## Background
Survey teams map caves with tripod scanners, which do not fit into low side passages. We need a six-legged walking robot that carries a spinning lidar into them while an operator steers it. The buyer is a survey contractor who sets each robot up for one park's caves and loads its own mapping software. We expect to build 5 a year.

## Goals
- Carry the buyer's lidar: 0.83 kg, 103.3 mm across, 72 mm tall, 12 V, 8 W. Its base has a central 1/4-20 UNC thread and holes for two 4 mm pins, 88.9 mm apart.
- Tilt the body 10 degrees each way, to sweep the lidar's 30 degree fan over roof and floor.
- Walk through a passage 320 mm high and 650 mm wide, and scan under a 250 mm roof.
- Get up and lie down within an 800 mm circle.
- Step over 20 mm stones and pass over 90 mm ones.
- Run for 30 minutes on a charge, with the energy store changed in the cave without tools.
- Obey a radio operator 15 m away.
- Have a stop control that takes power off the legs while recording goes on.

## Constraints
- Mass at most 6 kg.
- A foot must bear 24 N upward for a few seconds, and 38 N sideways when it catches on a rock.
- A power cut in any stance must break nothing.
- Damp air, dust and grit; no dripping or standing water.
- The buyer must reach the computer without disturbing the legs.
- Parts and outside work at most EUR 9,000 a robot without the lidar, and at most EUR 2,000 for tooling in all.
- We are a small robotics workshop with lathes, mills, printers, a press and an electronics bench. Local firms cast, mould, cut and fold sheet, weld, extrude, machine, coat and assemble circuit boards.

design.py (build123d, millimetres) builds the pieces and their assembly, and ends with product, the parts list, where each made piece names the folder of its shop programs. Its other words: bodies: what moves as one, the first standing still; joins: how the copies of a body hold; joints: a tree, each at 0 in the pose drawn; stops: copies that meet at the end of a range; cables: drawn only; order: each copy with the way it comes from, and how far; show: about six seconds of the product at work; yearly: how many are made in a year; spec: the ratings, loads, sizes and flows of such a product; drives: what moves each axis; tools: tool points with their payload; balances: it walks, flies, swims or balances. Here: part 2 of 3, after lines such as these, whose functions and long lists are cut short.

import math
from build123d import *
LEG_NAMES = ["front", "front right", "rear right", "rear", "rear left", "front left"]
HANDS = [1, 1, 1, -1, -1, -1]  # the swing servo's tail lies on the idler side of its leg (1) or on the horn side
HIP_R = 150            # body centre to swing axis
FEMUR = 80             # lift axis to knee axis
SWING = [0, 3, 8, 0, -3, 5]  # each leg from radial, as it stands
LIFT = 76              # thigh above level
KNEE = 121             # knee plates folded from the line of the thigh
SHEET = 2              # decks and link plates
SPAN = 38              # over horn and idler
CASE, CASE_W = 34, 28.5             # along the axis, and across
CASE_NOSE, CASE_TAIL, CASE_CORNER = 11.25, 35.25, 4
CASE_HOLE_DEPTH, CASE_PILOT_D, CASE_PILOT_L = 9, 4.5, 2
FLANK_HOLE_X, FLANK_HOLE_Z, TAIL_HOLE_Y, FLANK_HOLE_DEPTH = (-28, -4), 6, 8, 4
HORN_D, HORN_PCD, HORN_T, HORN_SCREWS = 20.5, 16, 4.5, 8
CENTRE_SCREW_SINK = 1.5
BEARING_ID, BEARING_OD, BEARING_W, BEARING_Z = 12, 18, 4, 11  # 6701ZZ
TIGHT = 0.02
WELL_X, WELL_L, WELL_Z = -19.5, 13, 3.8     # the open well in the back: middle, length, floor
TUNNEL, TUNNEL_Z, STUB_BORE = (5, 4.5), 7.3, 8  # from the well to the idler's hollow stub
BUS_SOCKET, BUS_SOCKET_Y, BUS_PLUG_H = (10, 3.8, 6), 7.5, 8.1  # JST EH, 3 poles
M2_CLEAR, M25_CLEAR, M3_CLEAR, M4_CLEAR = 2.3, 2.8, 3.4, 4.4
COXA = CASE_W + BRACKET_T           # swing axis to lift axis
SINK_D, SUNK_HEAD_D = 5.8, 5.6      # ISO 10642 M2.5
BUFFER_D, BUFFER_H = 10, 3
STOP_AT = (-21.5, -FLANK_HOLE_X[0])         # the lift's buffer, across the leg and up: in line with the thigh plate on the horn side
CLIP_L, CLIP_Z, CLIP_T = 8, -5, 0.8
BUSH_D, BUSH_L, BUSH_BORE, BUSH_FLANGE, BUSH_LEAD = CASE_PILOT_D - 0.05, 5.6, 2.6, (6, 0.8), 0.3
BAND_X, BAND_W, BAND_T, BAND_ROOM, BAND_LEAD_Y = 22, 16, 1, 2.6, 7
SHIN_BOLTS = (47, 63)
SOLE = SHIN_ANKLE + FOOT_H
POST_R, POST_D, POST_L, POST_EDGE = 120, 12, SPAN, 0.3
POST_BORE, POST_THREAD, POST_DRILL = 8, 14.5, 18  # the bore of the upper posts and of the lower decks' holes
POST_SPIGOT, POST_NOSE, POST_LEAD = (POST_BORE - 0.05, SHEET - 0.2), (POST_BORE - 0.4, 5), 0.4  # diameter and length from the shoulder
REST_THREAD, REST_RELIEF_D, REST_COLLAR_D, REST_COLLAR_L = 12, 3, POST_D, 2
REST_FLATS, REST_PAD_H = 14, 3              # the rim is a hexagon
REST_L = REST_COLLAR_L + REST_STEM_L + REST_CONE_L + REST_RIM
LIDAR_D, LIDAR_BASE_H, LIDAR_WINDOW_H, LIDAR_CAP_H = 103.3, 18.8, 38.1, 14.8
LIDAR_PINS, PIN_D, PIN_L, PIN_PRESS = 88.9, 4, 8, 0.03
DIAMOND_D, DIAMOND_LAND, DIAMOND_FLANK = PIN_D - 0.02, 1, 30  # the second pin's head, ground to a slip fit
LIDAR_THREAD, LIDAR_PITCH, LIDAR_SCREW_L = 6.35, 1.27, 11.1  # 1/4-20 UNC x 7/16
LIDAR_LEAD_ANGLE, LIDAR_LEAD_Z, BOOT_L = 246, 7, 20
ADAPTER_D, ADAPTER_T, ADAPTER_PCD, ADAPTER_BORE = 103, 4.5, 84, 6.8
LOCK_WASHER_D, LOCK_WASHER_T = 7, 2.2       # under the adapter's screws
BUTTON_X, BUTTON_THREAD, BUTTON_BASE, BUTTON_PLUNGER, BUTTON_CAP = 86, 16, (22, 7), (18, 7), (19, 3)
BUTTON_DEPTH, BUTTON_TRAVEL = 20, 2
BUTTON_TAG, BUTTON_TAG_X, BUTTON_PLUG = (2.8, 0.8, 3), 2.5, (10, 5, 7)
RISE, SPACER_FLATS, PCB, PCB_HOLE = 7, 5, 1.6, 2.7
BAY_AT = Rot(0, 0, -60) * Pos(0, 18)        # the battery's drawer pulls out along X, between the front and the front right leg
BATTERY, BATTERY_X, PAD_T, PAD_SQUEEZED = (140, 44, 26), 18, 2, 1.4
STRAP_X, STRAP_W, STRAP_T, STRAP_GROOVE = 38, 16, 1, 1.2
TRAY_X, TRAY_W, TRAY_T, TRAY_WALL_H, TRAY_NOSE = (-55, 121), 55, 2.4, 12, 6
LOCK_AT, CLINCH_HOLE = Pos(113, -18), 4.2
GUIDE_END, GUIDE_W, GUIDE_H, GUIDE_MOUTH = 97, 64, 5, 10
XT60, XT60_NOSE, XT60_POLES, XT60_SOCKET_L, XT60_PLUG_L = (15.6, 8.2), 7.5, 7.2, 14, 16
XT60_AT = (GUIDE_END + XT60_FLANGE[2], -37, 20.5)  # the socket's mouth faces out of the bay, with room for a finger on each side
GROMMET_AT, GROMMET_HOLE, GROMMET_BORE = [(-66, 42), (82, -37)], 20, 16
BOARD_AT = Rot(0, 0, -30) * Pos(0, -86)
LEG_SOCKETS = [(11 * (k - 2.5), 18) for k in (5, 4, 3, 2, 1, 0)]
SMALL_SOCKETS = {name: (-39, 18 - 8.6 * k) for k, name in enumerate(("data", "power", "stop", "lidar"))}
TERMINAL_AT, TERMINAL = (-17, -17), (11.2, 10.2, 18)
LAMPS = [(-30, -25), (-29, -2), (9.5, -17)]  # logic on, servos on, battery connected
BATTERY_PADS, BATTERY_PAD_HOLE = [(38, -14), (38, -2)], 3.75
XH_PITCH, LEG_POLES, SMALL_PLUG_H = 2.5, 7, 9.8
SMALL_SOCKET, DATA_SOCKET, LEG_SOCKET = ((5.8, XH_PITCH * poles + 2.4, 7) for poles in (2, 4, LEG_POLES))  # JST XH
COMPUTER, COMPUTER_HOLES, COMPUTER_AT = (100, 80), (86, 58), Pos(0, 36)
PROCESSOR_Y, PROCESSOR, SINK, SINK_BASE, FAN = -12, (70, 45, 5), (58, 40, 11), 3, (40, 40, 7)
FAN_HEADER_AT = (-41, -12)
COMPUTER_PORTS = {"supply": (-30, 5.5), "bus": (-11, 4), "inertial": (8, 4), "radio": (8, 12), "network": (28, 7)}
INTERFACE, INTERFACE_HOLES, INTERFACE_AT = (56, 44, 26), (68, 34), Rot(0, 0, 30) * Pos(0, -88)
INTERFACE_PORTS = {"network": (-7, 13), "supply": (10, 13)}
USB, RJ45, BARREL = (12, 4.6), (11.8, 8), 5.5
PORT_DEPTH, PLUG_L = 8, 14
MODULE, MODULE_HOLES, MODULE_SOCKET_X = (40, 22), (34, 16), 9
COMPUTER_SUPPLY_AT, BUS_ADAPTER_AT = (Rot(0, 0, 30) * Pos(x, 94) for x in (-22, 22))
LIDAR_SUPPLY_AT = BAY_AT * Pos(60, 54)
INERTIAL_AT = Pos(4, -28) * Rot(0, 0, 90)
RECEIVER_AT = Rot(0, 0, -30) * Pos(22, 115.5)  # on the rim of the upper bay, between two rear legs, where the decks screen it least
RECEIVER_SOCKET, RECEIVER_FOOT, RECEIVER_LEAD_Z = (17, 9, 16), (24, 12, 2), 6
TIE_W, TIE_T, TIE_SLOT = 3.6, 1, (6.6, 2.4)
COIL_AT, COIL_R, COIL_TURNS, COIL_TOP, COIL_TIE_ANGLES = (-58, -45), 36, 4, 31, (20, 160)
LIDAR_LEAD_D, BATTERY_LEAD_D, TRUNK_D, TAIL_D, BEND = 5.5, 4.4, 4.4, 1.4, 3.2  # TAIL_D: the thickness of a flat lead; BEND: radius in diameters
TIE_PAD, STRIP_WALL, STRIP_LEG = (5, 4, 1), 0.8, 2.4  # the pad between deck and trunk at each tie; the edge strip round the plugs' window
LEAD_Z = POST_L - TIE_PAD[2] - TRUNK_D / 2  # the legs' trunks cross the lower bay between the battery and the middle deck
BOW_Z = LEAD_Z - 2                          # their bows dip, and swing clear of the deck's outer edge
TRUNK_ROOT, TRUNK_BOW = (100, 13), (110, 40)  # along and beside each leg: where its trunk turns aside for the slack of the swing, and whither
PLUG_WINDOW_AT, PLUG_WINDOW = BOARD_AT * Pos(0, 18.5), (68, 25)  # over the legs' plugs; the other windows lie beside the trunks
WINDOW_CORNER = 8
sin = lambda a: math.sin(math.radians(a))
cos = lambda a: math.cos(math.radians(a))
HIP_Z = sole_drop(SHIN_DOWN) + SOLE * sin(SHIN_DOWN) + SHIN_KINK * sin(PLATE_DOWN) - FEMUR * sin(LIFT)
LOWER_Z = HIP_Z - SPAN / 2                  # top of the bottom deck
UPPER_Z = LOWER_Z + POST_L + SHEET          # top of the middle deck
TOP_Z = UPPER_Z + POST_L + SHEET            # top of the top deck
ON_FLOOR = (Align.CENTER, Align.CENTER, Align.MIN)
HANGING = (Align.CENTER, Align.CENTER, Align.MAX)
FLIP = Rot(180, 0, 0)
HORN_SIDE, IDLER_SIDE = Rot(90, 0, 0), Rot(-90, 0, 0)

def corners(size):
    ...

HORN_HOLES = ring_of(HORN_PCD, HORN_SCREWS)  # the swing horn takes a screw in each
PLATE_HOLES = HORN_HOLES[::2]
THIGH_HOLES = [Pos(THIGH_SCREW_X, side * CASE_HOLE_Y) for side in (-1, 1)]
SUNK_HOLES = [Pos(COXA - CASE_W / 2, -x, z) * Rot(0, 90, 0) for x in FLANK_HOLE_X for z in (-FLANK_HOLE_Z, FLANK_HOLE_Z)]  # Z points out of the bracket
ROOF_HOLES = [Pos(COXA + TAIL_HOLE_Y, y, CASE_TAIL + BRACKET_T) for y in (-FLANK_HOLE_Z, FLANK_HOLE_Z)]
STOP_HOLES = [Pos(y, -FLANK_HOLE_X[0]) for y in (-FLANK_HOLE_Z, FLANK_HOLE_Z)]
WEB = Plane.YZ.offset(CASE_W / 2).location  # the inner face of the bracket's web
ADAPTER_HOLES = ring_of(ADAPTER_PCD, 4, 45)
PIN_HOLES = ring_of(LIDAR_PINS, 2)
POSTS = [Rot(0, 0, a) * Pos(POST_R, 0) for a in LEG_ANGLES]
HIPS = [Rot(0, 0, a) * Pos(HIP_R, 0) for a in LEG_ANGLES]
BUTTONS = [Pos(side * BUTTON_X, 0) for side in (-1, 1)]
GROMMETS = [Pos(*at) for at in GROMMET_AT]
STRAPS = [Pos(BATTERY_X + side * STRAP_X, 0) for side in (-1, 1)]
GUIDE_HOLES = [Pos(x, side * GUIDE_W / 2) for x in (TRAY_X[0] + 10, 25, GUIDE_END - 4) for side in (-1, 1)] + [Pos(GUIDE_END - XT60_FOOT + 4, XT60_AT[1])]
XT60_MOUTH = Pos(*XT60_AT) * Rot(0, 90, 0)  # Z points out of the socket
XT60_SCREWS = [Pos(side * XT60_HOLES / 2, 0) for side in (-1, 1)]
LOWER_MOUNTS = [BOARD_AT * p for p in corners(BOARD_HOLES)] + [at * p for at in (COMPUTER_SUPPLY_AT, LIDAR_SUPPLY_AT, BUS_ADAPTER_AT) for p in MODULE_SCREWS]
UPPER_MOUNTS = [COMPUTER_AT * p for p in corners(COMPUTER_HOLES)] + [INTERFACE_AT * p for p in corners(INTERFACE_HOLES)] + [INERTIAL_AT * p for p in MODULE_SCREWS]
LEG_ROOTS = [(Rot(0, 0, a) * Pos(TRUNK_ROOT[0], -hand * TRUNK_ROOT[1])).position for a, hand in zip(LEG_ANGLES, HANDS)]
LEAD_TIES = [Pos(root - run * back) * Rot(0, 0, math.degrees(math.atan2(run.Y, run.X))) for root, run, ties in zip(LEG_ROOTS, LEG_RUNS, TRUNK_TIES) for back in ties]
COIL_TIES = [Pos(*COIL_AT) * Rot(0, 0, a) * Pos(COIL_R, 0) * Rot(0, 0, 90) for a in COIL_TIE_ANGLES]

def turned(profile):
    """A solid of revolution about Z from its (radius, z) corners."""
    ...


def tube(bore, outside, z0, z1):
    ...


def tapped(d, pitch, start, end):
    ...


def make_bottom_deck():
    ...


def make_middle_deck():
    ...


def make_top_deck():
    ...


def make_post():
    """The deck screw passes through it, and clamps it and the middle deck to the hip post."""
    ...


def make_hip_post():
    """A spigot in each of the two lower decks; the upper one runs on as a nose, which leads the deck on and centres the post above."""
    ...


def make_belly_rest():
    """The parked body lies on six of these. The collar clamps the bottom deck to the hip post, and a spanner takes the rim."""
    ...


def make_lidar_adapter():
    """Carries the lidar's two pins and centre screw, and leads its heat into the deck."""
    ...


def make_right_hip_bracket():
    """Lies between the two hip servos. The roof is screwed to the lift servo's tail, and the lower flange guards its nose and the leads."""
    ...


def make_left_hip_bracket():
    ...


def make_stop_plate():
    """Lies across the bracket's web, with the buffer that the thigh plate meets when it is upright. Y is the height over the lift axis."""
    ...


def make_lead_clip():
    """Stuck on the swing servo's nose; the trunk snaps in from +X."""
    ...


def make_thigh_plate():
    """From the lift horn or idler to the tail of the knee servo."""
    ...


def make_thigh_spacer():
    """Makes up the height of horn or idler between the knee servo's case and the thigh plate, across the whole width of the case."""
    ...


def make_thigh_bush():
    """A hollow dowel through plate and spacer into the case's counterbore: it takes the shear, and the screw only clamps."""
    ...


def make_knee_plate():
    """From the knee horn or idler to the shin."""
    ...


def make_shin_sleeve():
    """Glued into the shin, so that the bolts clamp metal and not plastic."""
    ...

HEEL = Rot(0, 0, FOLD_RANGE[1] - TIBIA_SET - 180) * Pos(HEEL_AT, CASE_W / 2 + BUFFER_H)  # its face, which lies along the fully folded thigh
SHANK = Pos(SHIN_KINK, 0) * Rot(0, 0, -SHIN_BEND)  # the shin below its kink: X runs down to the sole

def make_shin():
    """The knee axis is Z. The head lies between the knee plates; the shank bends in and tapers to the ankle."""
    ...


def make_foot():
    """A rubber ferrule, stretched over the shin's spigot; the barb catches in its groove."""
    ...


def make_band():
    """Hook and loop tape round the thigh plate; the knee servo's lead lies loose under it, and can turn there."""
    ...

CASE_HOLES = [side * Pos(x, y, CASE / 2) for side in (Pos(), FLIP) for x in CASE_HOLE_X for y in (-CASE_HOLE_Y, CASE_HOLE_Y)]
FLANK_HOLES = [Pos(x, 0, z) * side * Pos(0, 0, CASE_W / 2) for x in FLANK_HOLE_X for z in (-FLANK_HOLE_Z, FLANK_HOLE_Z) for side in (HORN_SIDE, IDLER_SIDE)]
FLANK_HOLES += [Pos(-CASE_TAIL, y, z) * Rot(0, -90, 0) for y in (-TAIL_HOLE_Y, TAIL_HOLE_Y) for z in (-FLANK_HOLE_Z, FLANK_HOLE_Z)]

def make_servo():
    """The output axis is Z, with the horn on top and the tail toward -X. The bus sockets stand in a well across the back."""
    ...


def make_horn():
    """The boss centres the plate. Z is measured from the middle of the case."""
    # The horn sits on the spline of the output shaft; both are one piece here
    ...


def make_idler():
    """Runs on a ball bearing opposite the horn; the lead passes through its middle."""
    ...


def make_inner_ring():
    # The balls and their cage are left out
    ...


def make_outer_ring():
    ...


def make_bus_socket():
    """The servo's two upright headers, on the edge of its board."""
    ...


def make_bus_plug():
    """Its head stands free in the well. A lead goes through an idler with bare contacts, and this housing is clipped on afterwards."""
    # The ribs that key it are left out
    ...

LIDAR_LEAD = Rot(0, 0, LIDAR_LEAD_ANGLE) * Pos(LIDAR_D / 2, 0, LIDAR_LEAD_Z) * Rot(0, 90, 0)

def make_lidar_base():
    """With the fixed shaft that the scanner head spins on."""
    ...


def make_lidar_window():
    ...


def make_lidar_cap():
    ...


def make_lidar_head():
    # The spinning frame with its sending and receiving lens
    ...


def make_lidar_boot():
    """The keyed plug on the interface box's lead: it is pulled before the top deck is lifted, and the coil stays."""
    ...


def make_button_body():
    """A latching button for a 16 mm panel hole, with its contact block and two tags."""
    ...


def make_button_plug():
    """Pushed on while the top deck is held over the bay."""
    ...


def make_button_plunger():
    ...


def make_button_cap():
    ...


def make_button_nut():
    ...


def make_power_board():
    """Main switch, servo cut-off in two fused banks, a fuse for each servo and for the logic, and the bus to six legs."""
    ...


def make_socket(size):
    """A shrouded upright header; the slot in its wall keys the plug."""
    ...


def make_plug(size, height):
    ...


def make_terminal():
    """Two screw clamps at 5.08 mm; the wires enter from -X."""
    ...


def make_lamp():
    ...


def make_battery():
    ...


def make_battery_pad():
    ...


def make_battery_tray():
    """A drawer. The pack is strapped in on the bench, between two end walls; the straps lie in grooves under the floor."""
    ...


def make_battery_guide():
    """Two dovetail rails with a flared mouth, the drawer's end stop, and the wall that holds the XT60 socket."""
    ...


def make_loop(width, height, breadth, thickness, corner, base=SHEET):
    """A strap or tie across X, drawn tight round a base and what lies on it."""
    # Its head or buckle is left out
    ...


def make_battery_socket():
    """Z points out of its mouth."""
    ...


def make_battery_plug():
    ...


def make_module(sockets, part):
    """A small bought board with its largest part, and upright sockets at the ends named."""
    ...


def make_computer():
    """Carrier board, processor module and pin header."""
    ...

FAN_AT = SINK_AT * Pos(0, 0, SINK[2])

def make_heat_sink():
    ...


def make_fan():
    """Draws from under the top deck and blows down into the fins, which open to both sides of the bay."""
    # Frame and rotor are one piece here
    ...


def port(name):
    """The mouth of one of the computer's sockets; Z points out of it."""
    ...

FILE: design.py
def interface_port(name):
    y, z = INTERFACE_PORTS[name]
    return Pos(INTERFACE[0] / 2, y, z) * Rot(0, 0, -90) * IDLER_SIDE


def make_ports():
    """Barrel jack, two double USB sockets and an RJ45 socket in one row."""
    with BuildPart() as ports:
        with Locations((0, COMPUTER[1] / 2 - 8, PCB)):
            Box(74, 16, 1, align=ON_FLOOR)
        for name, width, height in (("supply", 10, 11), ("bus", 14.5, 16), ("inertial", 14.5, 16), ("network", 16, 14)):
            with Locations((COMPUTER_PORTS[name][0], COMPUTER[1] / 2 - 8, PCB)):
                Box(width, 16, height, align=ON_FLOOR)
        with Locations(port("supply")):
            Hole(BARREL / 2, PORT_DEPTH)
        with Locations(port("bus"), Pos(0, 0, 8) * port("bus"), port("inertial"), port("radio")):
            Box(*USB, PORT_DEPTH, align=HANGING, mode=Mode.SUBTRACT)
        with Locations(port("network")):
            Box(*RJ45, PORT_DEPTH, align=HANGING, mode=Mode.SUBTRACT)
    return ports.part


def make_flat_plug(nose, length):
    with BuildPart() as plug:
        Box(nose[0] + 2.4, nose[1] + 2.4, length, align=ON_FLOOR)
        fillet(plug.edges().filter_by(Axis.Z), 1.5)
        Box(nose[0] + TIGHT, nose[1] + TIGHT, PORT_DEPTH, align=HANGING)
    return plug.part


def make_receiver_socket():
    """The upright end of a USB extension lead, which enters from -X. It holds the receiver's antenna midway between the decks."""
    with BuildPart() as socket:
        Box(*RECEIVER_FOOT, align=ON_FLOOR)
        Box(*RECEIVER_SOCKET, align=ON_FLOOR)
        fillet(socket.edges().filter_by(Axis.Z), 1.5)
        with Locations((0, 0, RECEIVER_SOCKET[2])):  # USB-A
            Box(*USB, PORT_DEPTH, align=HANGING, mode=Mode.SUBTRACT)
    return socket.part


def make_barrel_plug():
    r = (BARREL + TIGHT) / 2
    return turned([(0, -PORT_DEPTH), (r, -PORT_DEPTH), (r, 0), (4.2, 0), (4.2, 9), (2.5, PLUG_L), (0, PLUG_L)])


INTERFACE_GLAND = Pos(-INTERFACE[0] / 2, 0, 12) * Rot(0, -90, 0)
INTERFACE_LAMP = Pos(17, -INTERFACE[1] / 2, INTERFACE[2] - 5) * HORN_SIDE


def make_interface():
    """The lidar's junction box: its lead comes in at one end, Ethernet and 12 V at the other."""
    with BuildPart() as box:
        Box(*INTERFACE, align=ON_FLOOR)
        fillet(box.edges().filter_by(Axis.Z), 3)
        with BuildSketch():
            RectangleRounded(INTERFACE_HOLES[0] + 8, INTERFACE[1], 3)
            with Locations(*corners(INTERFACE_HOLES)):
                Circle(PCB_HOLE / 2, mode=Mode.SUBTRACT)
        extrude(amount=PCB)
        with Locations(INTERFACE_GLAND):
            Cylinder(5.5, 9, align=ON_FLOOR)
        with Locations(interface_port("network")):
            Box(*RJ45, PORT_DEPTH, align=HANGING, mode=Mode.SUBTRACT)
        with Locations(interface_port("supply")):
            Hole(BARREL / 2, PORT_DEPTH)
    return box.part


def make_interface_terminal():
    """The spare terminal for a time pulse, upright on the box's outer side."""
    with BuildPart() as terminal:
        with Locations((3, -INTERFACE[1] / 2 - 2, 3)):
            Box(5, 4, 21, align=ON_FLOOR)
        with Locations(*[Pos(3, -INTERFACE[1] / 2 - 4, 6 + 5 * k) * HORN_SIDE for k in range(4)]):
            Hole(1.3, 2)
    return terminal.part


def make_interface_lamp():
    return turned([(0, 0), (4, 0), (4, 2), (2.5, 4), (0, 4)])


def make_grommet():
    bore, seat = GROMMET_BORE / 2, GROMMET_HOLE / 2
    return turned([(bore, -1.5), (seat + 2, -1.5), (seat + 2, 0), (seat, 0), (seat, SHEET), (seat + 2, SHEET), (seat + 2, SHEET + 1.5), (bore, SHEET + 1.5)])


def make_edge_strip():
    """A channel over the cut edge of the plugs' window, which all six trunks cross."""
    # It is cut to length, and its butt joint is left out
    window = lambda grown: (PLUG_WINDOW[0] + 2 * grown, PLUG_WINDOW[1] + 2 * grown, WINDOW_CORNER + grown)
    with BuildPart() as strip:
        with BuildSketch(Plane.XY.offset(-STRIP_WALL)):
            RectangleRounded(*window(STRIP_LEG))
            RectangleRounded(*window(-STRIP_WALL), mode=Mode.SUBTRACT)
        extrude(amount=SHEET + 2 * STRIP_WALL)
        with BuildSketch():
            RectangleRounded(*window(2 * STRIP_LEG))
            RectangleRounded(*window(0), mode=Mode.SUBTRACT)
        extrude(amount=SHEET, mode=Mode.SUBTRACT)
    return strip.part


def make_tie_pad():
    with BuildPart() as pad:
        Box(*TIE_PAD, align=ON_FLOOR)
    return pad.part


# ================================================================ standard parts
def make_screw(d, length, head_d, head_h, key, button=True):
    crown = [(head_d / 2, 0.15 * head_h), (0.45 * head_d, 0.4 * head_h), (0.35 * head_d, 0.75 * head_h), (0.62 * key, head_h)] if button else [(head_d / 2, head_h - 0.2), (head_d / 2 - 0.2, head_h)]
    with BuildPart() as screw:
        with BuildSketch(Plane.XZ):
            Polygon((0, -length), (0.38 * d, -length), (d / 2, 0.12 * d - length), (d / 2, 0), (head_d / 2, 0), *crown, (0, head_h), align=None)
        revolve(axis=Axis.Z)
        with BuildSketch(Plane.XY.offset(head_h)):
            RegularPolygon(key / 2, 6, major_radius=False)
        extrude(amount=-0.55 * head_h, mode=Mode.SUBTRACT)
    return screw.part


def make_sunk_screw(d, length, head_d, key):
    with BuildPart() as screw:
        with BuildSketch(Plane.XZ):
            Polygon((0, -length), (0.4 * d, -length), (d / 2, 0.1 * d - length), (d / 2, (d - head_d) / 2), (head_d / 2, 0), (0, 0), align=None)
        revolve(axis=Axis.Z)
        with BuildSketch():
            RegularPolygon(key / 2, 6, major_radius=False)
        extrude(amount=-1.1, mode=Mode.SUBTRACT)
    return screw.part


def make_tapping_screw():
    with BuildPart() as screw:
        with BuildSketch(Plane.XZ):
            Polygon((0, -9.5), (0.3, -9.5), (1.45, -7.2), (1.45, 0), (2.75, 0), (2.75, 1.4), (1.8, 2.4), (0, 2.4), align=None)
        revolve(axis=Axis.Z)
        with Locations(Pos(0, 0, 2.4), Pos(0, 0, 2.4) * Rot(0, 0, 90)):
            Box(2.8, 0.7, 1.3, align=HANGING, mode=Mode.SUBTRACT)
    return screw.part


def make_thumb_screw():
    # DIN 464 M3 x 6; the knurl is left out
    return turned([(0, -6), (1.2, -6), (1.5, -5.7), (1.5, 0), (3, 0), (3, 5), (6, 5), (6, 7.5), (0, 7.5)])


def make_clinch_nut():
    return turned([(1.5, -0.9), (CLINCH_HOLE / 2, -0.9), (CLINCH_HOLE / 2, 0), (3.15, 0), (3.15, 1.5), (1.5, 1.5)])


def make_rubber_foot(d, h):
    return turned([(0, -h), (0.42 * d, -h), (d / 2, 0), (0, 0)])


def make_lock_nut():
    with BuildPart() as nut:
        with BuildSketch():
            RegularPolygon(3.5, 6, major_radius=False)
        extrude(amount=3.2)
        with Locations((0, 0, 3.2)):
            Cone(3.3, 2.8, 1.8, align=ON_FLOOR)
        Hole(2)
    return nut.part


def make_board_spacer():
    with BuildPart() as spacer:
        with BuildSketch():
            RegularPolygon(SPACER_FLATS / 2, 6, major_radius=False)
            Circle(1.25, mode=Mode.SUBTRACT)
        extrude(amount=RISE)
    return spacer.part


def make_pin():
    r = PIN_D / 2
    return turned([(0, 0), (r - 0.4, 0), (r, 0.4), (r, PIN_L - 0.4), (r - 0.4, PIN_L), (0, PIN_L)])


def make_diamond_pin():
    """Pressed in with its two lands across the line of the pins: it only clocks the lidar, and takes up an error in their distance."""
    pin, slope = make_pin(), math.tan(math.radians(DIAMOND_FLANK))
    tip = (math.sqrt(DIAMOND_D ** 2 - DIAMOND_LAND ** 2) + DIAMOND_LAND / slope) / 2
    with BuildSketch() as head:
        Polygon((0, -tip), (tip * slope, 0), (0, tip), (-tip * slope, 0), align=None)
        Circle(DIAMOND_D / 2, mode=Mode.INTERSECT)
    with BuildPart() as diamond:
        add(pin)
        with BuildSketch(Plane.XY.offset(ADAPTER_T)):
            Circle(PIN_D)
            add(head.sketch, mode=Mode.SUBTRACT)
        extrude(amount=PIN_L, mode=Mode.SUBTRACT)
    return diamond.part


def make_lock_washer():
    # The two halves are sold stuck together; their cams and teeth are left out
    return tube(M3_CLEAR, LOCK_WASHER_D, 0, LOCK_WASHER_T)


# ================================================================ places
LOWER, UPPER, TOP = Pos(0, 0, LOWER_Z), Pos(0, 0, UPPER_Z), Pos(0, 0, TOP_Z)
UNDER, RAISED, ON_PCB = Pos(0, 0, -SHEET), Pos(0, 0, RISE), Pos(0, 0, PCB)
FACE, OVER = Pos(0, 0, SPAN / 2), Pos(0, 0, SPAN / 2 + SHEET)
ROOTS = [Pos(0, 0, HIP_Z) * hip for hip in HIPS]
SWINGS = [root * Rot(0, 0, swing) for root, swing in zip(ROOTS, SWING)]
LIFTS = [swing * Pos(COXA, 0, 0) * Rot(0, -LIFT, 0) for swing in SWINGS]
SWING_CASES = [swing * Rot(0, 0, -90 * hand) for swing, hand in zip(SWINGS, HANDS)]  # crosswise, horn up
LIFT_CASES = [swing * Pos(COXA, 0, 0) * Rot(0, 90, 0) * HORN_SIDE for swing in SWINGS]  # upright, tail up
KNEE_CASES = [lift * Pos(FEMUR, 0, 0) * HORN_SIDE for lift in LIFTS]
KNEES = [lift * Pos(FEMUR, 0, 0) * Rot(0, KNEE, 0) for lift in LIFTS]
SHINS = [knee * HORN_SIDE for knee in KNEES]
HORNS = [at for root, lift, knee in zip(ROOTS, LIFTS, KNEES) for at in (root, lift * HORN_SIDE, knee * HORN_SIDE)]
IDLERS = [at * FLIP for at in HORNS]
THIGH_SIDES = [lift * side for lift in LIFTS for side in (HORN_SIDE, IDLER_SIDE)]
KNEE_SIDES = [knee * side for knee in KNEES for side in (HORN_SIDE, IDLER_SIDE)]
WELLS = [case * FLIP * Pos(WELL_X, 0, WELL_Z) for cases in zip(SWING_CASES, LIFT_CASES, KNEE_CASES) for case in cases]
BUS_PLUGS = [well * Pos(0, -side * BUS_SOCKET_Y) for well, side in zip(WELLS, [side for hand in HANDS for side in (hand, 1, 1)])]
STOPS = [swing * WEB * UNDER for swing in SWINGS]
BAY = LOWER * BAY_AT
LIDAR = TOP * Pos(0, 0, ADAPTER_T)
ON_BOARD = LOWER * RAISED * BOARD_AT * ON_PCB
MOUNTS = [LOWER * at for at in LOWER_MOUNTS] + [UPPER * at for at in UPPER_MOUNTS]
COMPUTER_PLACE, INTERFACE_PLACE = UPPER * RAISED * COMPUTER_AT, UPPER * RAISED * INTERFACE_AT
MODULES = {"computer supply": LOWER * RAISED * COMPUTER_SUPPLY_AT, "lidar supply": LOWER * RAISED * LIDAR_SUPPLY_AT,
           "bus adapter": LOWER * RAISED * BUS_ADAPTER_AT, "inertial sensor": UPPER * RAISED * INERTIAL_AT}
SMALL_PLUGS = {name: ON_BOARD * Pos(*at) for name, at in SMALL_SOCKETS.items()}
module_socket = lambda name, side: MODULES[name] * Pos(side * MODULE_SOCKET_X, 0, PCB)
SMALL_PLUGS |= {f"{name} {way}": module_socket(name, side) for name in ("computer supply", "lidar supply") for way, side in (("in", -1), ("out", 1))}
SMALL_PLUGS["bus adapter in"] = module_socket("bus adapter", -1)
DATA_PLUGS = {f"{name} out": module_socket(name, 1) for name in ("bus adapter", "inertial sensor")}


# ================================================================ cables
def point(place, x=0, y=0, z=0):
    return (place * Pos(x, y, z)).position


def way(place, x=0, y=0, z=0):
    return point(place, x, y, z) - place.position


def level(at, z):
    """The point over or under at, z above the bottom deck."""
    return Vector(*tuple(at)[:2], LOWER_Z + z)


def rounded(path, radius):
    """Points and directions along a polyline whose corners are rounded."""
    stops = [(path[0], (path[1] - path[0]).normalized())]
    for before, corner, after in zip(path, path[1:], path[2:]):
        enter, leave = (corner - before).normalized(), (after - corner).normalized()
        turn = math.radians(enter.get_angle(leave))
        reach = radius * math.tan(turn / 2)
        bulge = (leave - enter).normalized() * radius * (1 / math.cos(turn / 2) - 1)
        stops += [(corner - enter * reach, enter), (corner + bulge, (enter + leave).normalized()), (corner + leave * reach, leave)]
    stops.append((path[-1], (path[-1] - path[-2]).normalized()))
    return [stop for stop, after in zip(stops, stops[1:]) if (after[0] - stop[0]).length > 1] + stops[-1:]


def cable(d, colour, stops):
    """stops: for each body in turn, the points and directions at which it holds the cable."""
    return {"d": d, "finish": f"{colour} rubber", "through": [[body, list(at), list(heading)] for body in stops for at, heading in stops[body]]}


def lead(d, colour, *path):
    return cable(d, colour, {"body": rounded(path, BEND * d)})


def from_plug(name, z, across=0):
    """Straight up out of a small plug to the height z."""
    top = point((SMALL_PLUGS | DATA_PLUGS)[name], 0, across, SMALL_PLUG_H)
    return [top, level(top, z)]


def from_port(place, reach):
    return [point(place, z=PLUG_L), point(place, z=PLUG_L + reach)]


def through_grommet(n, x, y, z0, z1):
    at = (GROMMET_AT[n][0] + x, GROMMET_AT[n][1] + y)
    return [level(at, z0), level(at, z1)]


def round_the_drawer(x, y, z):
    """On the floor, behind the battery guide's end stop."""
    return [point(BAY, TRAY_X[0] - x, side * (GUIDE_W / 2 + y), z) for side in (-1, 1)]


LEG_PLUGS = [ON_BOARD * Pos(*at) for at in LEG_SOCKETS]
COIL_START, COIL_PITCH = LIDAR_LEAD_ANGLE + 90, LIDAR_LEAD_D + 0.7
coil_height = lambda angle: COIL_TOP - COIL_PITCH * (angle - COIL_START) / 360


CLIP_Y, WELL_TOP = CASE_NOSE + CLIP_T + TRUNK_D / 2, WELL_Z + BUS_PLUG_H
TAIL_Z = WELL_TOP + BEND * TAIL_D           # a tail lies at this height in the back of a servo


def trunk(k):
    """From the power board, tied on pads under the middle deck, in a bow for the swing, and down into the clip on the swing servo's nose."""
    top, side, high = point(LEG_PLUGS[k], z=SMALL_PLUG_H), -HANDS[k], CASE / 2 - 2
    bow = level(point(ROOTS[k], TRUNK_BOW[0] - HIP_R, side * TRUNK_BOW[1]), BOW_Z)
    fixed = [top, level(top, LEAD_Z), level(LEG_ROOTS[k], LEAD_Z), bow]
    swung = [point(SWINGS[k], *at) for at in ((-7, side * (CLIP_Y + 19), high), (0, side * CLIP_Y, high), (0, side * CLIP_Y, CLIP_Z - CLIP_L / 2))]
    return cable(TRUNK_D, "black", {"body": rounded(fixed, BEND * TRUNK_D)[:-1], f"{LEG_NAMES[k]} hip": rounded(swung, BEND * TRUNK_D)[1:]})


def into_plug(plug):
    return [point(plug, z=TAIL_Z - WELL_Z), point(plug, z=BUS_PLUG_H)]


def tails(k):
    """Below the clip the trunk parts into a flat lead for each servo. They pass between the lift servo's nose and the guard."""
    hip, side, radius, pitch = SWINGS[k], -HANDS[k], BEND * TAIL_D, TAIL_D + 0.2
    start = lambda n, z: [point(hip, 0, side * (CLIP_Y + n * pitch), height) for height in (CLIP_Z - CLIP_L / 2, z)]
    flank, low = COXA + CASE_W / 2 + TAIL_D, CLIP_Z - CLIP_L / 2 - radius
    swing = [*start(-1, low - 1), point(hip, COXA - 10, side * (CLIP_Y - pitch), low - 1), point(hip, COXA - 10, side * WELL_X, low - 2), *into_plug(BUS_PLUGS[3 * k])]
    lift = [*start(0, low - pitch), point(hip, COXA - 6, side * CLIP_Y, low - pitch),
            point(hip, flank + pitch, TAIL_Z, low - pitch), point(hip, flank + pitch, TAIL_Z, -WELL_X), *into_plug(BUS_PLUGS[3 * k + 1])]
    # The knee's lead goes through the lift servo's well and hollow idler, and is free to turn from there to the knee servo's well
    well, plate, over = -WELL_X - 4.5, LIFTS[k] * IDLER_SIDE, SPAN / 2 + SHEET + 3
    to_idler = [*start(1, low), point(hip, COXA - 4, side * (CLIP_Y + pitch), low), point(hip, flank, TAIL_Z, low), point(hip, flank, TAIL_Z, well), point(hip, COXA, TAIL_Z, well + 2),
                point(hip, COXA, TUNNEL_Z, well + 2), point(hip, COXA, TUNNEL_Z, 0), point(plate, z=over)]
    to_knee = [point(plate, z=TUNNEL_Z), point(plate, z=over), point(plate, 12, 3, over), point(plate, BAND_X, BAND_LEAD_Y, over - 2), point(plate, BAND_X + BAND_W, BAND_LEAD_Y, over - 2),
               point(plate, FEMUR - 14, 1, over), point(plate, FEMUR, 0, over), point(plate, FEMUR, 0, TUNNEL_Z), point(plate, FEMUR + WELL_X, 1.6, TUNNEL_Z),
               point(plate, FEMUR + WELL_X, 1.6, TAIL_Z), *into_plug(BUS_PLUGS[3 * k + 2])]
    on_hip, on_thigh = f"{LEG_NAMES[k]} hip", f"{LEG_NAMES[k]} thigh"
    return [cable(TAIL_D, "black", {on_hip: rounded(swing, radius)}), cable(TAIL_D, "black", {on_hip: rounded(lift, radius)}),
            cable(TAIL_D, "black", {on_hip: rounded(to_idler, radius)[:-1], on_thigh: rounded(to_knee, radius)[1:]})]


def lidar_lead():
    """In a loop clear of the top deck's edge, coiled and tied in the upper bay, and on to the interface box."""
    out, gland = Rot(0, 0, LIDAR_LEAD_ANGLE), INTERFACE_PLACE * INTERFACE_GLAND
    high, r = TOP_Z + ADAPTER_T + LIDAR_LEAD_Z, 18
    stops = [(point(out, LIDAR_D / 2 + BOOT_L, 0, high), way(out, 1)), (point(out, 116, 0, high + 3), way(out, 1)),
             (point(out, 116 + r, 0, high + 3 - r), Vector(0, 0, -1)), (point(out, 116, 0, high + 3 - 2 * r), way(out, -1))]
    for angle in range(COIL_START, 270 + 360 * COIL_TURNS + 1, 49):
        stops.append((Vector(COIL_AT[0] + COIL_R * cos(angle), COIL_AT[1] + COIL_R * sin(angle), UPPER_Z + coil_height(angle)),
                      Vector(-sin(angle), cos(angle), -COIL_PITCH / (2 * math.pi * COIL_R))))
    stops += [(Vector(-38, -87, UPPER_Z + 5), Vector(1, -0.6, 0.1)), (Vector(-14, -99, UPPER_Z + 14), Vector(1, -0.2, 0.35)), (point(gland, z=9), way(gland, z=-1))]
    return cable(LIDAR_LEAD_D, "black", {"body": stops})


def battery_leads(colour, side, pad, high):
    """Battery to its XT60 plug, and the XT60 socket to the power board; 4 mm2 silicone wire."""
    pole, hole, turn = BAY * XT60_MOUTH * Pos(-side * XT60_POLES / 2, 0), point(ON_BOARD, *pad), BEND * BATTERY_LEAD_D + 0.2
    plug = lambda across, out: point(pole, 0, across, out)
    return [lead(BATTERY_LEAD_D, colour, plug(2 * turn, BATTERY_X + BATTERY[0] / 2 - XT60_AT[0]), plug(2 * turn, XT60_PLUG_L + turn), plug(0, XT60_PLUG_L + turn), plug(0, XT60_PLUG_L)),
            lead(BATTERY_LEAD_D, colour, plug(0, -XT60_SOCKET_L), plug(0, -XT60_SOCKET_L - 19), level(hole, high), hole)]


def button_lead(n, colour, across):
    """From a button's plug, in a loop that lets the top deck be lifted, down through a grommet to its socket on the power board."""
    tag, step = point(TOP * BUTTONS[n], across * BUTTON_TAG_X, 0, -BUTTON_DEPTH - BUTTON_PLUG[2]), 0.9 * across
    high, low, floor = 47.4 + step, 24 + step, 2 + step
    if n == 0:
        way_down = [level((-106, 10), high), level((-102, 48), high), *through_grommet(0, step - 4, -3, high, low), level((-84, -40), low), *from_plug("power", low, step)[::-1]]
    else:
        way_down = [level((68, 12), high), level((72, 46), high), level((96, 44), high), *through_grommet(1, 1.5 + step, 5.5, high, floor),
                    *round_the_drawer(8, 6, floor)[::-1], level((-84, -12), floor), level((-90, -46), low), *from_plug("stop", low, step)[::-1]]
    return lead(1.4, colour, tag, level(tag, high), *way_down)

# Rails
#   battery   11.1 V, 5 Ah, 30 C lithium polymer with its own 60 A protection -> XT60 (60 A) -> 4 mm2 -> power board J1
#             about 6 A in a walk; 40.3 A with the logic and all 18 servos stalled at 2.1 A
#             the robot has no charger: with the XT60 pulled and the thumb screw out, the pack comes out in its drawer to be charged
#   servo     two banks of three legs, 18.9 A each at stall: 25 A blade fuses F1, F2, pulled from the side -> Q2 to Q5,
#             on only while the power button is in and the stop button is out
#             a 3 A fuse for each servo, F11 to F28 -> J11 to J16 (JST XH, 3 A a pole) -> trunk (3 pairs of 0.34 mm2, and data)
#             -> a tail of 3 x 0.34 mm2 for each servo -> its JST EH plug (3 A)
#             each servo holds its own driver and 12-bit encoder, and has no brake; it reports its current, its temperature and the pack's voltage,
#             and the computer parks the body at 10.5 V
#   logic     11.1 V, 2.5 A through its own resettable fuse F3 (3 A hold) and Q1, switched by the power button; it stays on if a servo fuse opens
#   5 V, 3 A  terminal J2 -> computer supply -> computer; its fan header feeds the fan (0.1 A), and USB the bus adapter, inertial sensor and radio
#   12 V, 1 A J3 -> lidar supply -> interface box -> lidar lead and its plug -> lidar and its motor
# Signals
#   computer -USB- bus adapter -J6- servo bus; computer -Ethernet- interface box; computer -USB extension lead- radio receiver
#   power button (its make contact) J4; stop button (its break contact) J5
CABLES = [
    *[trunk(k) for k in range(6)],
    *[tail for k in range(6) for tail in tails(k)],
    lidar_lead(),
    *battery_leads("red", 1, BATTERY_PADS[0], 31),
    *battery_leads("black", -1, BATTERY_PADS[1], 27),
    *[button_lead(n, colour, across) for n in (0, 1) for colour, across in (("red", 1), ("black", -1))],
    *[lead(1.8, colour, point(ON_BOARD, TERMINAL_AT[0] - 1.6, TERMINAL_AT[1] + y, 5), point(ON_BOARD, -45, TERMINAL_AT[1] + y, 5), level((-100 + y, -36), 12), level((-98 + y, 20), 16),
           level((-88 + y, 50 - y), 26), *from_plug("computer supply in", 26, -y / 2)[::-1]) for colour, y in (("red", -2.54), ("white", 2.54))],
    lead(2.2, "red", *from_plug("lidar", 29), level((-96, -50), 29), level((-89, -12), 5), *round_the_drawer(12, 9, 5), point(BAY, 12, 44, 5), point(BAY, 32, 54, 27), *from_plug("lidar supply in", 27)[::-1]),
    lead(2.2, "white", *from_plug("data", 28), level((-84, -24), 28), level((-78, 24), 14), level((-50, 60), 14), level((-44, 74), 27), *from_plug("bus adapter in", 27)[::-1]),
    lead(2.4, "black", *from_plug("computer supply out", 28), *through_grommet(0, -2, 4, 28, 56), level((-60, 101), 55), *from_port(COMPUTER_PLACE * port("supply"), 10)[::-1]),
    lead(2.6, "black", *from_plug("bus adapter out", 30), *through_grommet(0, 4, 0, 30, 62), level((-52, 106), 61), *from_port(COMPUTER_PLACE * port("bus"), 16)[::-1]),
    lead(2.6, "black", *from_plug("inertial sensor out", 69), level((56, -14), 61), level((56, 100), 51), *from_port(COMPUTER_PLACE * port("inertial"), 12)[::-1]),
    lead(2.4, "black", *from_plug("lidar supply out", 28), *through_grommet(1, 0.3, -5.5, 28, 60), point(INTERFACE_PLACE * interface_port("supply"), z=PLUG_L)),
    lead(3.4, "dark grey", *from_port(COMPUTER_PLACE * port("network"), 15), level((62, 94), 65), level((102, 24), 65), level((104, -30), 61), *from_port(INTERFACE_PLACE * interface_port("network"), 20)[::-1]),
    lead(2.6, "black", *from_port(COMPUTER_PLACE * port("radio"), 18), point(UPPER * RECEIVER_AT, -32, 3, RECEIVER_LEAD_Z),
         *[point(UPPER * RECEIVER_AT, -RECEIVER_SOCKET[0] / 2 - out, 0, RECEIVER_LEAD_Z) for out in (8, 0)]),
    lead(1.2, "red", point(COMPUTER_PLACE * FAN_AT, -FAN[0] / 2, 0, 2), *[point(COMPUTER_PLACE, *FAN_HEADER_AT, PCB + z) for z in (PROCESSOR[2] + SINK[2] + 2, 5)]),
]

if __name__ == "__main__":
    post, hip_post, belly_rest, shin, shin_sleeve, foot, band = make_post(), make_hip_post(), make_belly_rest(), make_shin(), make_shin_sleeve(), make_foot(), make_band()
    right_bracket, left_bracket, stop_plate, lead_clip = make_right_hip_bracket(), make_left_hip_bracket(), make_stop_plate(), make_lead_clip()
    thigh_plate, thigh_spacer, thigh_bush, knee_plate = make_thigh_plate(), make_thigh_spacer(), make_thigh_bush(), make_knee_plate()
    servo, horn, idler, inner_ring, outer_ring = make_servo(), make_horn(), make_idler(), make_inner_ring(), make_outer_ring()
    bus_socket, bus_plug, data_plug = make_bus_socket(), make_bus_plug(), make_plug(DATA_SOCKET, SMALL_PLUG_H)
    lamp, grommet, tie_pad, button_plug, board_spacer = make_lamp(), make_grommet(), make_tie_pad(), make_button_plug(), make_board_spacer()
    leg_socket, leg_plug, small_socket, small_plug = make_socket(LEG_SOCKET), make_plug(LEG_SOCKET, SMALL_PLUG_H), make_socket(SMALL_SOCKET), make_plug(SMALL_SOCKET, SMALL_PLUG_H)
    usb_plug, network_plug, barrel_plug = make_flat_plug(USB, PLUG_L), make_flat_plug(RJ45, PLUG_L), make_barrel_plug()
    button_body, button_plunger, button_cap, button_nut = make_button_body(), make_button_plunger(), make_button_cap(), make_button_nut()
    strap, lead_tie = make_loop(BATTERY[1], BATTERY[2] + PAD_SQUEEZED, STRAP_W, STRAP_T, 0.5, TRAY_T - STRAP_GROOVE), make_loop(TRUNK_D, TRUNK_D + TIE_PAD[2], TIE_W, TIE_T, 0.5)
    coil_tie = make_loop(LIDAR_LEAD_D, coil_height(360 + COIL_TIE_ANGLES[0]) + LIDAR_LEAD_D / 2, TIE_W, TIE_T, 0.5)
    regulator = make_module({-1: SMALL_SOCKET, 1: SMALL_SOCKET}, (10, 10, 6))
    plate_screw, horn_screw, case_screw = make_screw(2, 5, 3.8, 2, 1.5, button=False), make_screw(2.5, 6, 4.7, 1.4, 1.5), make_screw(2.5, 12, 4.7, 1.4, 1.5)
    sunk_screw, stop_screw, tapping_screw = make_sunk_screw(2.5, 6, SUNK_HEAD_D, 1.5), make_screw(2.5, 8, 4.7, 1.4, 1.5), make_tapping_screw()
    board_screw, adapter_screw, long_screw = make_screw(2.5, 5, 4.7, 1.4, 1.5), make_screw(3, 8, 5.7, 1.65, 2), make_screw(4, 50, 7.6, 2.2, 2.5)
    lock_nut, lock_washer, rest_pad, buffer = make_lock_nut(), make_lock_washer(), make_rubber_foot(REST_FLATS, REST_PAD_H), make_rubber_foot(BUFFER_D, BUFFER_H)
    assembly = Compound(children=[
        LOWER * UNDER * make_bottom_deck(),  # Bottom deck-1
        UPPER * UNDER * make_middle_deck(),  # Middle deck-1
        TOP * UNDER * make_top_deck(),  # Top deck-1
        *[LOWER * at * hip_post for at in POSTS],  # Hip post
        *[UPPER * at * post for at in POSTS],  # Post
        *[TOP * at * long_screw for at in POSTS],  # Deck screw
        *[LOWER * UNDER * at * belly_rest for at in POSTS],  # Belly rest
        *[LOWER * UNDER * at * Pos(0, 0, -REST_L) * rest_pad for at in POSTS],  # Rest pad
        *[at * servo for cases in zip(SWING_CASES, LIFT_CASES) for at in cases],  # Hip servo
        *[at * horn for at in HORNS[0::3]],  # Swing horn
        *[at * horn for at in HORNS[1::3]],  # Lift horn
        *[at * servo for at in KNEE_CASES],  # Knee servo
        *[at * horn for at in HORNS[2::3]],  # Knee horn
        *[at * bus_socket for at in WELLS],  # Bus socket
        *[at * bus_plug for at in BUS_PLUGS],  # Bus plug
        *[at * OVER * Pos(0, 0, -CENTRE_SCREW_SINK) * horn_screw for at in HORNS],  # Horn screw
        *[at * idler for at in IDLERS],  # Idler
        *[at * Pos(0, 0, BEARING_Z) * inner_ring for at in IDLERS],  # Idler bearing inner ring
        *[at * Pos(0, 0, BEARING_Z) * outer_ring for at in IDLERS],  # Idler bearing outer ring
        *[at * right_bracket for at in SWINGS[:3]],  # Right hip bracket
        *[at * left_bracket for at in SWINGS[3:]],  # Left hip bracket
        *[swing * Pos(0, (hand - 1) * at.position.Y) * at * Pos(0, 0, (SUNK_HEAD_D - SINK_D) / 2) * sunk_screw for swing, hand in zip(SWINGS, HANDS) for at in SUNK_HOLES],  # Bracket screw
        *[swing * at * horn_screw for swing in SWINGS for at in ROOF_HOLES],  # Roof screw
        *[at * stop_plate for at in STOPS],  # Stop plate
        *[stop * at * FLIP * stop_screw for stop in STOPS for at in STOP_HOLES],  # Stop screw
        *[stop * Pos(*STOP_AT, SHEET) * FLIP * buffer for stop in STOPS],  # Lift buffer
        *[case * Pos(CASE_NOSE, 0, CLIP_Z) * lead_clip for case in SWING_CASES],  # Lead clip
        *[root * OVER * at * plate_screw for root in ROOTS for at in HORN_HOLES],  # Swing screw
        *[root * FLIP * OVER * at * plate_screw for root in ROOTS for at in PLATE_HOLES],  # Idler screw
        *[side * OVER * at * plate_screw for side in THIGH_SIDES + KNEE_SIDES for at in PLATE_HOLES],  # Plate screw
        *[side * FACE * thigh_plate for side in THIGH_SIDES],  # Thigh plate
        *[side * Pos(0, 0, CASE / 2) * thigh_spacer for side in THIGH_SIDES],  # Thigh spacer
        *[side * OVER * at * thigh_bush for side in THIGH_SIDES for at in THIGH_HOLES],  # Thigh bush
        *[side * OVER * at * Pos(0, 0, BUSH_FLANGE[1]) * case_screw for side in THIGH_SIDES for at in THIGH_HOLES],  # Case screw
        *[side * FACE * Pos(BAND_X, 0) * band for side in THIGH_SIDES[1::2]],  # Cable band
        *[at * Pos(0, 0, z) * knee_plate for at in SHINS for z in (SPAN / 2, -SPAN / 2 - SHEET)],  # Knee plate
        *[at * shin for at in SHINS],  # Shin
        *[at * Pos(x, 0, -SPAN / 2) * shin_sleeve for at in SHINS for x in SHIN_BOLTS],  # Shin sleeve
        *[at * HEEL * IDLER_SIDE * buffer for at in SHINS],  # Knee buffer
        *[side * OVER * Pos(at, 0) * long_screw for side in KNEE_SIDES[0::2] for at in SHIN_BOLTS],  # Shin bolt
        *[side * OVER * Pos(at, 0) * lock_nut for side in KNEE_SIDES[1::2] for at in SHIN_BOLTS],  # Shin nut
        *[at * SHANK * Pos(SOLE, 0) * Rot(0, -90, 0) * foot for at in SHINS],  # Foot
        TOP * make_lidar_adapter(),  # Lidar adapter-1
        TOP * PIN_HOLES[0] * make_pin(),  # Lidar pin-1
        TOP * PIN_HOLES[1] * make_diamond_pin(),  # Diamond pin-1
        *[TOP * UNDER * at * FLIP * lock_washer for at in ADAPTER_HOLES],  # Lock washer
        *[TOP * UNDER * at * FLIP * Pos(0, 0, LOCK_WASHER_T) * adapter_screw for at in ADAPTER_HOLES],  # Adapter screw
        TOP * FLIP * make_screw(LIDAR_THREAD, LIDAR_SCREW_L, 11.1, 3.4, 4),  # Lidar screw-1
        LIDAR * make_lidar_base(),  # Lidar base-1
        LIDAR * make_lidar_window(),  # Lidar window-1
        LIDAR * make_lidar_cap(),  # Lidar cap-1
        LIDAR * make_lidar_head(),  # Lidar head-1
        LIDAR * LIDAR_LEAD * make_lidar_boot(),  # Lidar boot-1
        *[TOP * at * button_body for at in BUTTONS],  # Button body
        *[TOP * at * button_plunger for at in BUTTONS],  # Button plunger
        *[TOP * at * button_cap for at in BUTTONS],  # Button cap
        *[TOP * UNDER * at * FLIP * button_nut for at in BUTTONS],  # Button nut
        *[TOP * at * Pos(0, 0, -BUTTON_DEPTH) * button_plug for at in BUTTONS],  # Button plug
        *[at * board_spacer for at in MOUNTS],  # Board spacer
        *[at * RAISED * ON_PCB * board_screw for at in MOUNTS],  # Board screw
        *[at * UNDER * FLIP * board_screw for at in MOUNTS],  # Spacer screw
        BAY * make_battery_guide(),  # Battery guide-1
        *[BAY * UNDER * at * FLIP * tapping_screw for at in GUIDE_HOLES],  # Guide screw
        BAY * XT60_MOUTH * make_battery_socket(),  # Battery socket-1
        *[BAY * XT60_MOUTH * at * tapping_screw for at in XT60_SCREWS],  # Socket screw
        BAY * make_battery_tray(),  # Battery tray-1
        BAY * Pos(BATTERY_X, 0, TRAY_T) * make_battery_pad(),  # Battery pad-1
        BAY * Pos(BATTERY_X, 0, TRAY_T + PAD_SQUEEZED) * make_battery(),  # Battery-1
        *[BAY * at * Pos(0, 0, TRAY_T) * strap for at in STRAPS],  # Battery strap
        BAY * XT60_MOUTH * make_battery_plug(),  # Battery plug-1
        BAY * LOCK_AT * UNDER * FLIP * make_clinch_nut(),  # Tray nut-1
        BAY * LOCK_AT * Pos(0, 0, TRAY_T) * make_thumb_screw(),  # Thumb screw-1
        LOWER * RAISED * BOARD_AT * make_power_board(),  # Power board-1
        *[at * leg_socket for at in LEG_PLUGS],  # Leg socket
        *[at * leg_plug for at in LEG_PLUGS],  # Leg plug
        *[SMALL_PLUGS[name] * small_socket for name in SMALL_SOCKETS],  # Small socket
        *[at * small_plug for at in SMALL_PLUGS.values()],  # Small plug
        *[at * data_plug for at in DATA_PLUGS.values()],  # Data plug
        ON_BOARD * Pos(*TERMINAL_AT) * make_terminal(),  # Terminal-1
        *[ON_BOARD * Pos(*at) * lamp for at in LAMPS],  # Lamp
        MODULES["computer supply"] * regulator,  # Computer supply-1
        MODULES["lidar supply"] * regulator,  # Lidar supply-1
        MODULES["bus adapter"] * make_module({-1: SMALL_SOCKET, 1: DATA_SOCKET}, (7, 10, 2)),  # Bus adapter-1
        MODULES["inertial sensor"] * make_module({1: DATA_SOCKET}, (5, 5, 1.2)),  # Inertial sensor-1
        COMPUTER_PLACE * make_computer(),  # Computer-1
        COMPUTER_PLACE * make_heat_sink(),  # Computer heat sink-1
        COMPUTER_PLACE * FAN_AT * make_fan(),  # Computer fan-1
        COMPUTER_PLACE * make_ports(),  # Computer ports-1
        UPPER * RECEIVER_AT * make_receiver_socket(),  # Receiver socket-1
        UPPER * RECEIVER_AT * Pos(0, 0, RECEIVER_SOCKET[2]) * make_flat_plug(USB, 7),  # Radio receiver-1
        *[COMPUTER_PLACE * port(name) * usb_plug for name in ("bus", "inertial", "radio")],  # USB plug
        *[at * network_plug for at in (COMPUTER_PLACE * port("network"), INTERFACE_PLACE * interface_port("network"))],  # Network plug
        *[at * barrel_plug for at in (COMPUTER_PLACE * port("supply"), INTERFACE_PLACE * interface_port("supply"))],  # Barrel plug
        INTERFACE_PLACE * make_interface(),  # Interface box-1
        INTERFACE_PLACE * make_interface_terminal(),  # Interface terminal-1
        INTERFACE_PLACE * INTERFACE_LAMP * make_interface_lamp(),  # Interface lamp-1
        *[UPPER * UNDER * at * grommet for at in GROMMETS],  # Grommet
        UPPER * UNDER * PLUG_WINDOW_AT * make_edge_strip(),  # Edge strip-1
        *[UPPER * UNDER * at * FLIP * tie_pad for at in LEAD_TIES],  # Tie pad
        *[UPPER * UNDER * at * FLIP * lead_tie for at in LEAD_TIES],  # Lead tie
        *[UPPER * at * coil_tie for at in COIL_TIES],  # Coil tie
    ])


# ================================================================ product
def of_leg(piece, k, each=1):
    """The copies of a piece that belong to leg k, in the order swing, lift, knee, and horn side before idler side."""
    return [f"{piece}-{k * each + n + 1}" for n in range(each)]


def copies(piece, first, last):
    return [f"{piece}-{n}" for n in range(first, last + 1)]


def put(names, heading=(0, 0, 1), travel=30):
    return {"put": names if isinstance(names, list) else [names], "from": list(heading), "travel": travel}


UP, DOWN = (0, 0, 1), (0, 0, -1)
SERVO_UNIT = "bus servo Dynamixel XM430-W350, 28.5 x 46.5 x 34, coreless motor, 353:1 steel gears, 12-bit encoder, 3.8 N m and 2.1 A at stall on 11.1 V"
LIDAR_UNIT, BUTTON_UNIT = "16-channel spinning lidar, 360 x 30 degrees, 100 m, with brushless scan motor, 12 V 8 W", "latching push button switch 16 mm, 24 V 3 A"  # the two tags in use are drawn
COMPUTER_UNIT, INTERFACE_UNIT = "single-board computer 100 x 80 with heat sink and fan, 5 V 10 W", "lidar interface box, 12 V, Ethernet"
BEARING_UNIT = "shielded ball bearing 6701ZZ 12x18x4"
horn_threads = lambda depth: [tapped(2, 0.4, point(FACE * at), point(FACE * at, z=-depth)) for at in HORN_HOLES]
HORN_THREADS = horn_threads(HORN_T) + [tapped(2.5, 0.45, point(OVER, z=-CENTRE_SCREW_SINK), point(OVER, z=-CENTRE_SCREW_SINK - 8))]
CASE_THREADS = [tapped(2.5, 0.45, point(at, z=-CASE_PILOT_L), point(at, z=-CASE_HOLE_DEPTH)) for at in CASE_HOLES]
CASE_THREADS += [tapped(2.5, 0.45, point(at), point(at, z=-FLANK_HOLE_DEPTH)) for at in FLANK_HOLES]
POST_ENDS = [(-POST_SPIGOT[1], 1), (POST_L + POST_NOSE[1], -1)]


def bought(name, finish, grams, material="PA6", **more):
    return {"bought": name, "finish": finish, "material": material, "grams": grams, **more}


def made(folder, material, finish, **more):
    return {"folder": folder, "material": material, "finish": finish, **more}


PIECES = {
    "Bottom deck": made("bottom_deck", "aluminium 5052-H32", "aluminium"),
    "Middle deck": made("middle_deck", "aluminium 5052-H32", "aluminium"),
    "Top deck": made("top_deck", "aluminium 5052-H32", "aluminium"),
    "Hip post": made("hip_post", "aluminium 6061-T6", "white paint", threads=[tapped(4, 0.7, (0, 0, end), (0, 0, end + inward * POST_THREAD)) for end, inward in POST_ENDS]),
    "Post": made("post", "aluminium 6061-T6", "white paint"),
    "Belly rest": made("belly_rest", "stainless steel 303", "stainless steel", threads=[{"male": True, "d": 4, "pitch": 0.7, "from": [0, 0, REST_THREAD], "to": [0, 0, SHEET]}]),
    "Lidar adapter": made("lidar_adapter", "aluminium 6061-T6", "aluminium"),
    "Thigh plate": made("thigh_plate", "aluminium 5052-H32", "aluminium"),
    "Thigh spacer": made("thigh_spacer", "aluminium 5052-H32", "aluminium"),
    "Thigh bush": made("thigh_bush", "aluminium 6061-T6", "aluminium"),
    "Right hip bracket": made("right_hip_bracket", "aluminium 5052-H32", "black anodised aluminium"),
    "Left hip bracket": made("left_hip_bracket", "aluminium 5052-H32", "black anodised aluminium"),
    "Stop plate": made("stop_plate", "aluminium 7075-T6", "black anodised aluminium"),
    "Shin sleeve": made("shin_sleeve", "aluminium 6061-T6", "aluminium"),
    "Battery tray": made("battery_tray", "PETG", "black plastic"),
    "Battery guide": made("battery_guide", "PETG", "black plastic"),
    "Knee plate": made("knee_plate", "aluminium 5052-H32", "aluminium"),
    "Shin": made("shin", "PETG", "#34377c plastic"),
    "Foot": made("foot", "rubber NR", "black rubber"),
    "Battery pad": made("battery_pad", "foam", "dark grey foam"),
    "Power board": made("power_board", "FR4", "green plastic"),
    # A servo weighs 82 g with its horn and sockets
    **{name: bought(SERVO_UNIT, "black paint", 77, "aluminium 6061-T6", threads=CASE_THREADS) for name in ("Hip servo", "Knee servo")},
    **{name: bought(SERVO_UNIT, "blackened steel", 4.5, "aluminium 6061-T6", threads=HORN_THREADS) for name in ("Swing horn", "Lift horn", "Knee horn")},
    "Bus socket": bought(SERVO_UNIT, "white plastic", 0.5),
    "Idler": bought("servo idler hub 20.5 mm, hollow", "blackened steel", 3.5, "aluminium 6061-T6", threads=horn_threads(SPAN / 2 - BEARING_Z - BEARING_W)),
    "Idler bearing inner ring": bought(BEARING_UNIT, "steel", 1.3, "bearing steel 100Cr6"),
    "Idler bearing outer ring": bought(BEARING_UNIT, "steel", 1.8, "bearing steel 100Cr6"),
    "Bus plug": bought("JST EH plug EHR-3, keyed, 3 A", "white plastic", 0.3),
    "Lead clip": bought("self-adhesive cable clip for 4.4 mm", "white plastic", 0.2),
    "Cable band": bought("hook and loop tape 16 mm", "black plastic", 0.6, "fabric", flexible=True),
    "Lidar base": bought(LIDAR_UNIT, "aluminium", 330, "aluminium 6061-T6", threads=[tapped(LIDAR_THREAD, LIDAR_PITCH, (0, 0, 0), (0, 0, 8))]),
    "Lidar window": bought(LIDAR_UNIT, "#0c1416 plastic", 30, "PC"),
    "Lidar cap": bought(LIDAR_UNIT, "aluminium", 110, "aluminium 6061-T6"),
    "Lidar head": bought(LIDAR_UNIT, "dark grey plastic", 355, "aluminium 6061-T6"),
    "Lidar boot": bought("round plug, 8 poles, keyed and latching, 2 A", "dark grey plastic", 5, "PVC"),
    "Lidar screw": bought("button head screw 1/4-20 UNC x 7/16", "stainless steel", 4, "stainless steel 304", threads=[{"male": True, "d": LIDAR_THREAD, "pitch": LIDAR_PITCH, "from": [0, 0, 0], "to": [0, 0, -LIDAR_SCREW_L]}]),
    **{name: bought("button head socket screw M4 x 50, A2", "stainless steel", 5, "stainless steel 304", threads=[{"male": True, "d": 4, "pitch": 0.7, "from": [0, 0, -28], "to": [0, 0, -50]}])
       for name in ("Shin bolt", "Deck screw")},
    "Thumb screw": bought("knurled thumb screw DIN 464 M3 x 6, A1", "stainless steel", 3.5, "stainless steel 303", threads=[{"male": True, "d": 3, "pitch": 0.5, "from": [0, 0, 0], "to": [0, 0, -6]}]),
    "Button body": bought(BUTTON_UNIT, "black plastic", 9, threads=[{"male": True, "d": BUTTON_THREAD, "pitch": 1, "from": [0, 0, -10], "to": [0, 0, 0]}]),
    "Button plunger": bought(BUTTON_UNIT, "#d9b630 plastic", 2),
    "Button cap": bought(BUTTON_UNIT, "#5c1816 plastic", 1),
    "Button nut": bought("panel nut M16x1", "black plastic", 1, threads=[tapped(BUTTON_THREAD, 1, (0, 0, 0), (0, 0, 3))]),
    "Button plug": bought("plug for two 2.8 mm tags, 3 A", "black plastic", 0.6),
    "Battery": bought("lithium polymer battery 3S 11.1 V 5000 mAh 30 C, with 60 A protection and balancing board and thermistor", "#1c1c20 plastic", 380, "PVC"),
    "Battery strap": bought("hook and loop strap 16 x 200", "black plastic", 3, "fabric", flexible=True),
    "Battery plug": bought("XT60 plug, female, 60 A", "#d98a1e plastic", 4),
    "Battery socket": bought("XT60 panel socket with flange, male, 60 A", "#d98a1e plastic", 5),
    "Leg socket": bought("JST XH header B7B-XH-A, 3 A a pole", "white plastic", 0.8),
    "Leg plug": bought("JST XH plug XHP-7, 3 A a pole", "white plastic", 0.8),
    "Small socket": bought("JST XH header B2B-XH-A, 3 A", "white plastic", 0.3),
    "Small plug": bought("JST XH plug XHP-2, 3 A", "white plastic", 0.3),
    "Data plug": bought("JST XH plug XHP-4, 3 A", "white plastic", 0.5),
    "Terminal": bought("screw terminal, 2 poles at 5.08 mm, 24 A", "#3f9463 plastic", 4),
    "Lamp": bought("LED 5 mm red, 2 V 10 mA", "#ff2a1a plastic", 0.3, "PC"),
    "Computer supply": bought("step-down regulator module 5 V 3 A", "#1f7a45 plastic", 10, "FR4"),
    "Lidar supply": bought("step-up/step-down regulator module 12 V 1.5 A", "#1f7a45 plastic", 10, "FR4"),
    "Bus adapter": bought("USB to half-duplex servo bus adapter module, 5 V", "#a01c1c plastic", 7, "FR4"),
    "Inertial sensor": bought("9-axis inertial sensor module with USB, 5 V", "#23409a plastic", 5, "FR4"),
    "Computer": bought(COMPUTER_UNIT, "#16382a plastic", 60, "FR4"),
    "Computer heat sink": bought(COMPUTER_UNIT, "black paint", 35, "aluminium 6063-T6"),
    "Computer fan": bought(COMPUTER_UNIT, "black plastic", 9),
    "Computer ports": bought(COMPUTER_UNIT, "steel", 20, "steel DC01"),
    "Radio receiver": bought("2.4 GHz USB radio receiver, 5 V", "black plastic", 3, "ABS"),
    "Receiver socket": bought("upright USB-A socket of an extension lead, with self-adhesive foot", "black plastic", 4, "PVC"),
    "USB plug": bought("USB-A plug", "black plastic", 4, "PVC"),
    "Network plug": bought("RJ45 plug", "dark grey plastic", 3, "PC"),
    "Barrel plug": bought("DC plug 5.5 x 2.1", "black plastic", 3, "PVC"),
    "Interface box": bought(INTERFACE_UNIT, "black plastic", 60, "ABS"),
    "Interface terminal": bought(INTERFACE_UNIT, "#3f9463 plastic", 3),
    "Interface lamp": bought(INTERFACE_UNIT, "#5a2cff plastic", 0.3, "PC"),
    "Grommet": bought("rubber grommet 16 x 20 x 2", "black rubber", 1, "rubber"),
    "Edge strip": bought("rubber edge strip, U channel for 2 mm sheet, cut to 172 mm", "black rubber", 1.4, "rubber EPDM"),
    "Tie pad": bought("self-adhesive rubber strip 4 x 1, cut to 5 mm", "black rubber", 0.03, "rubber EPDM"),
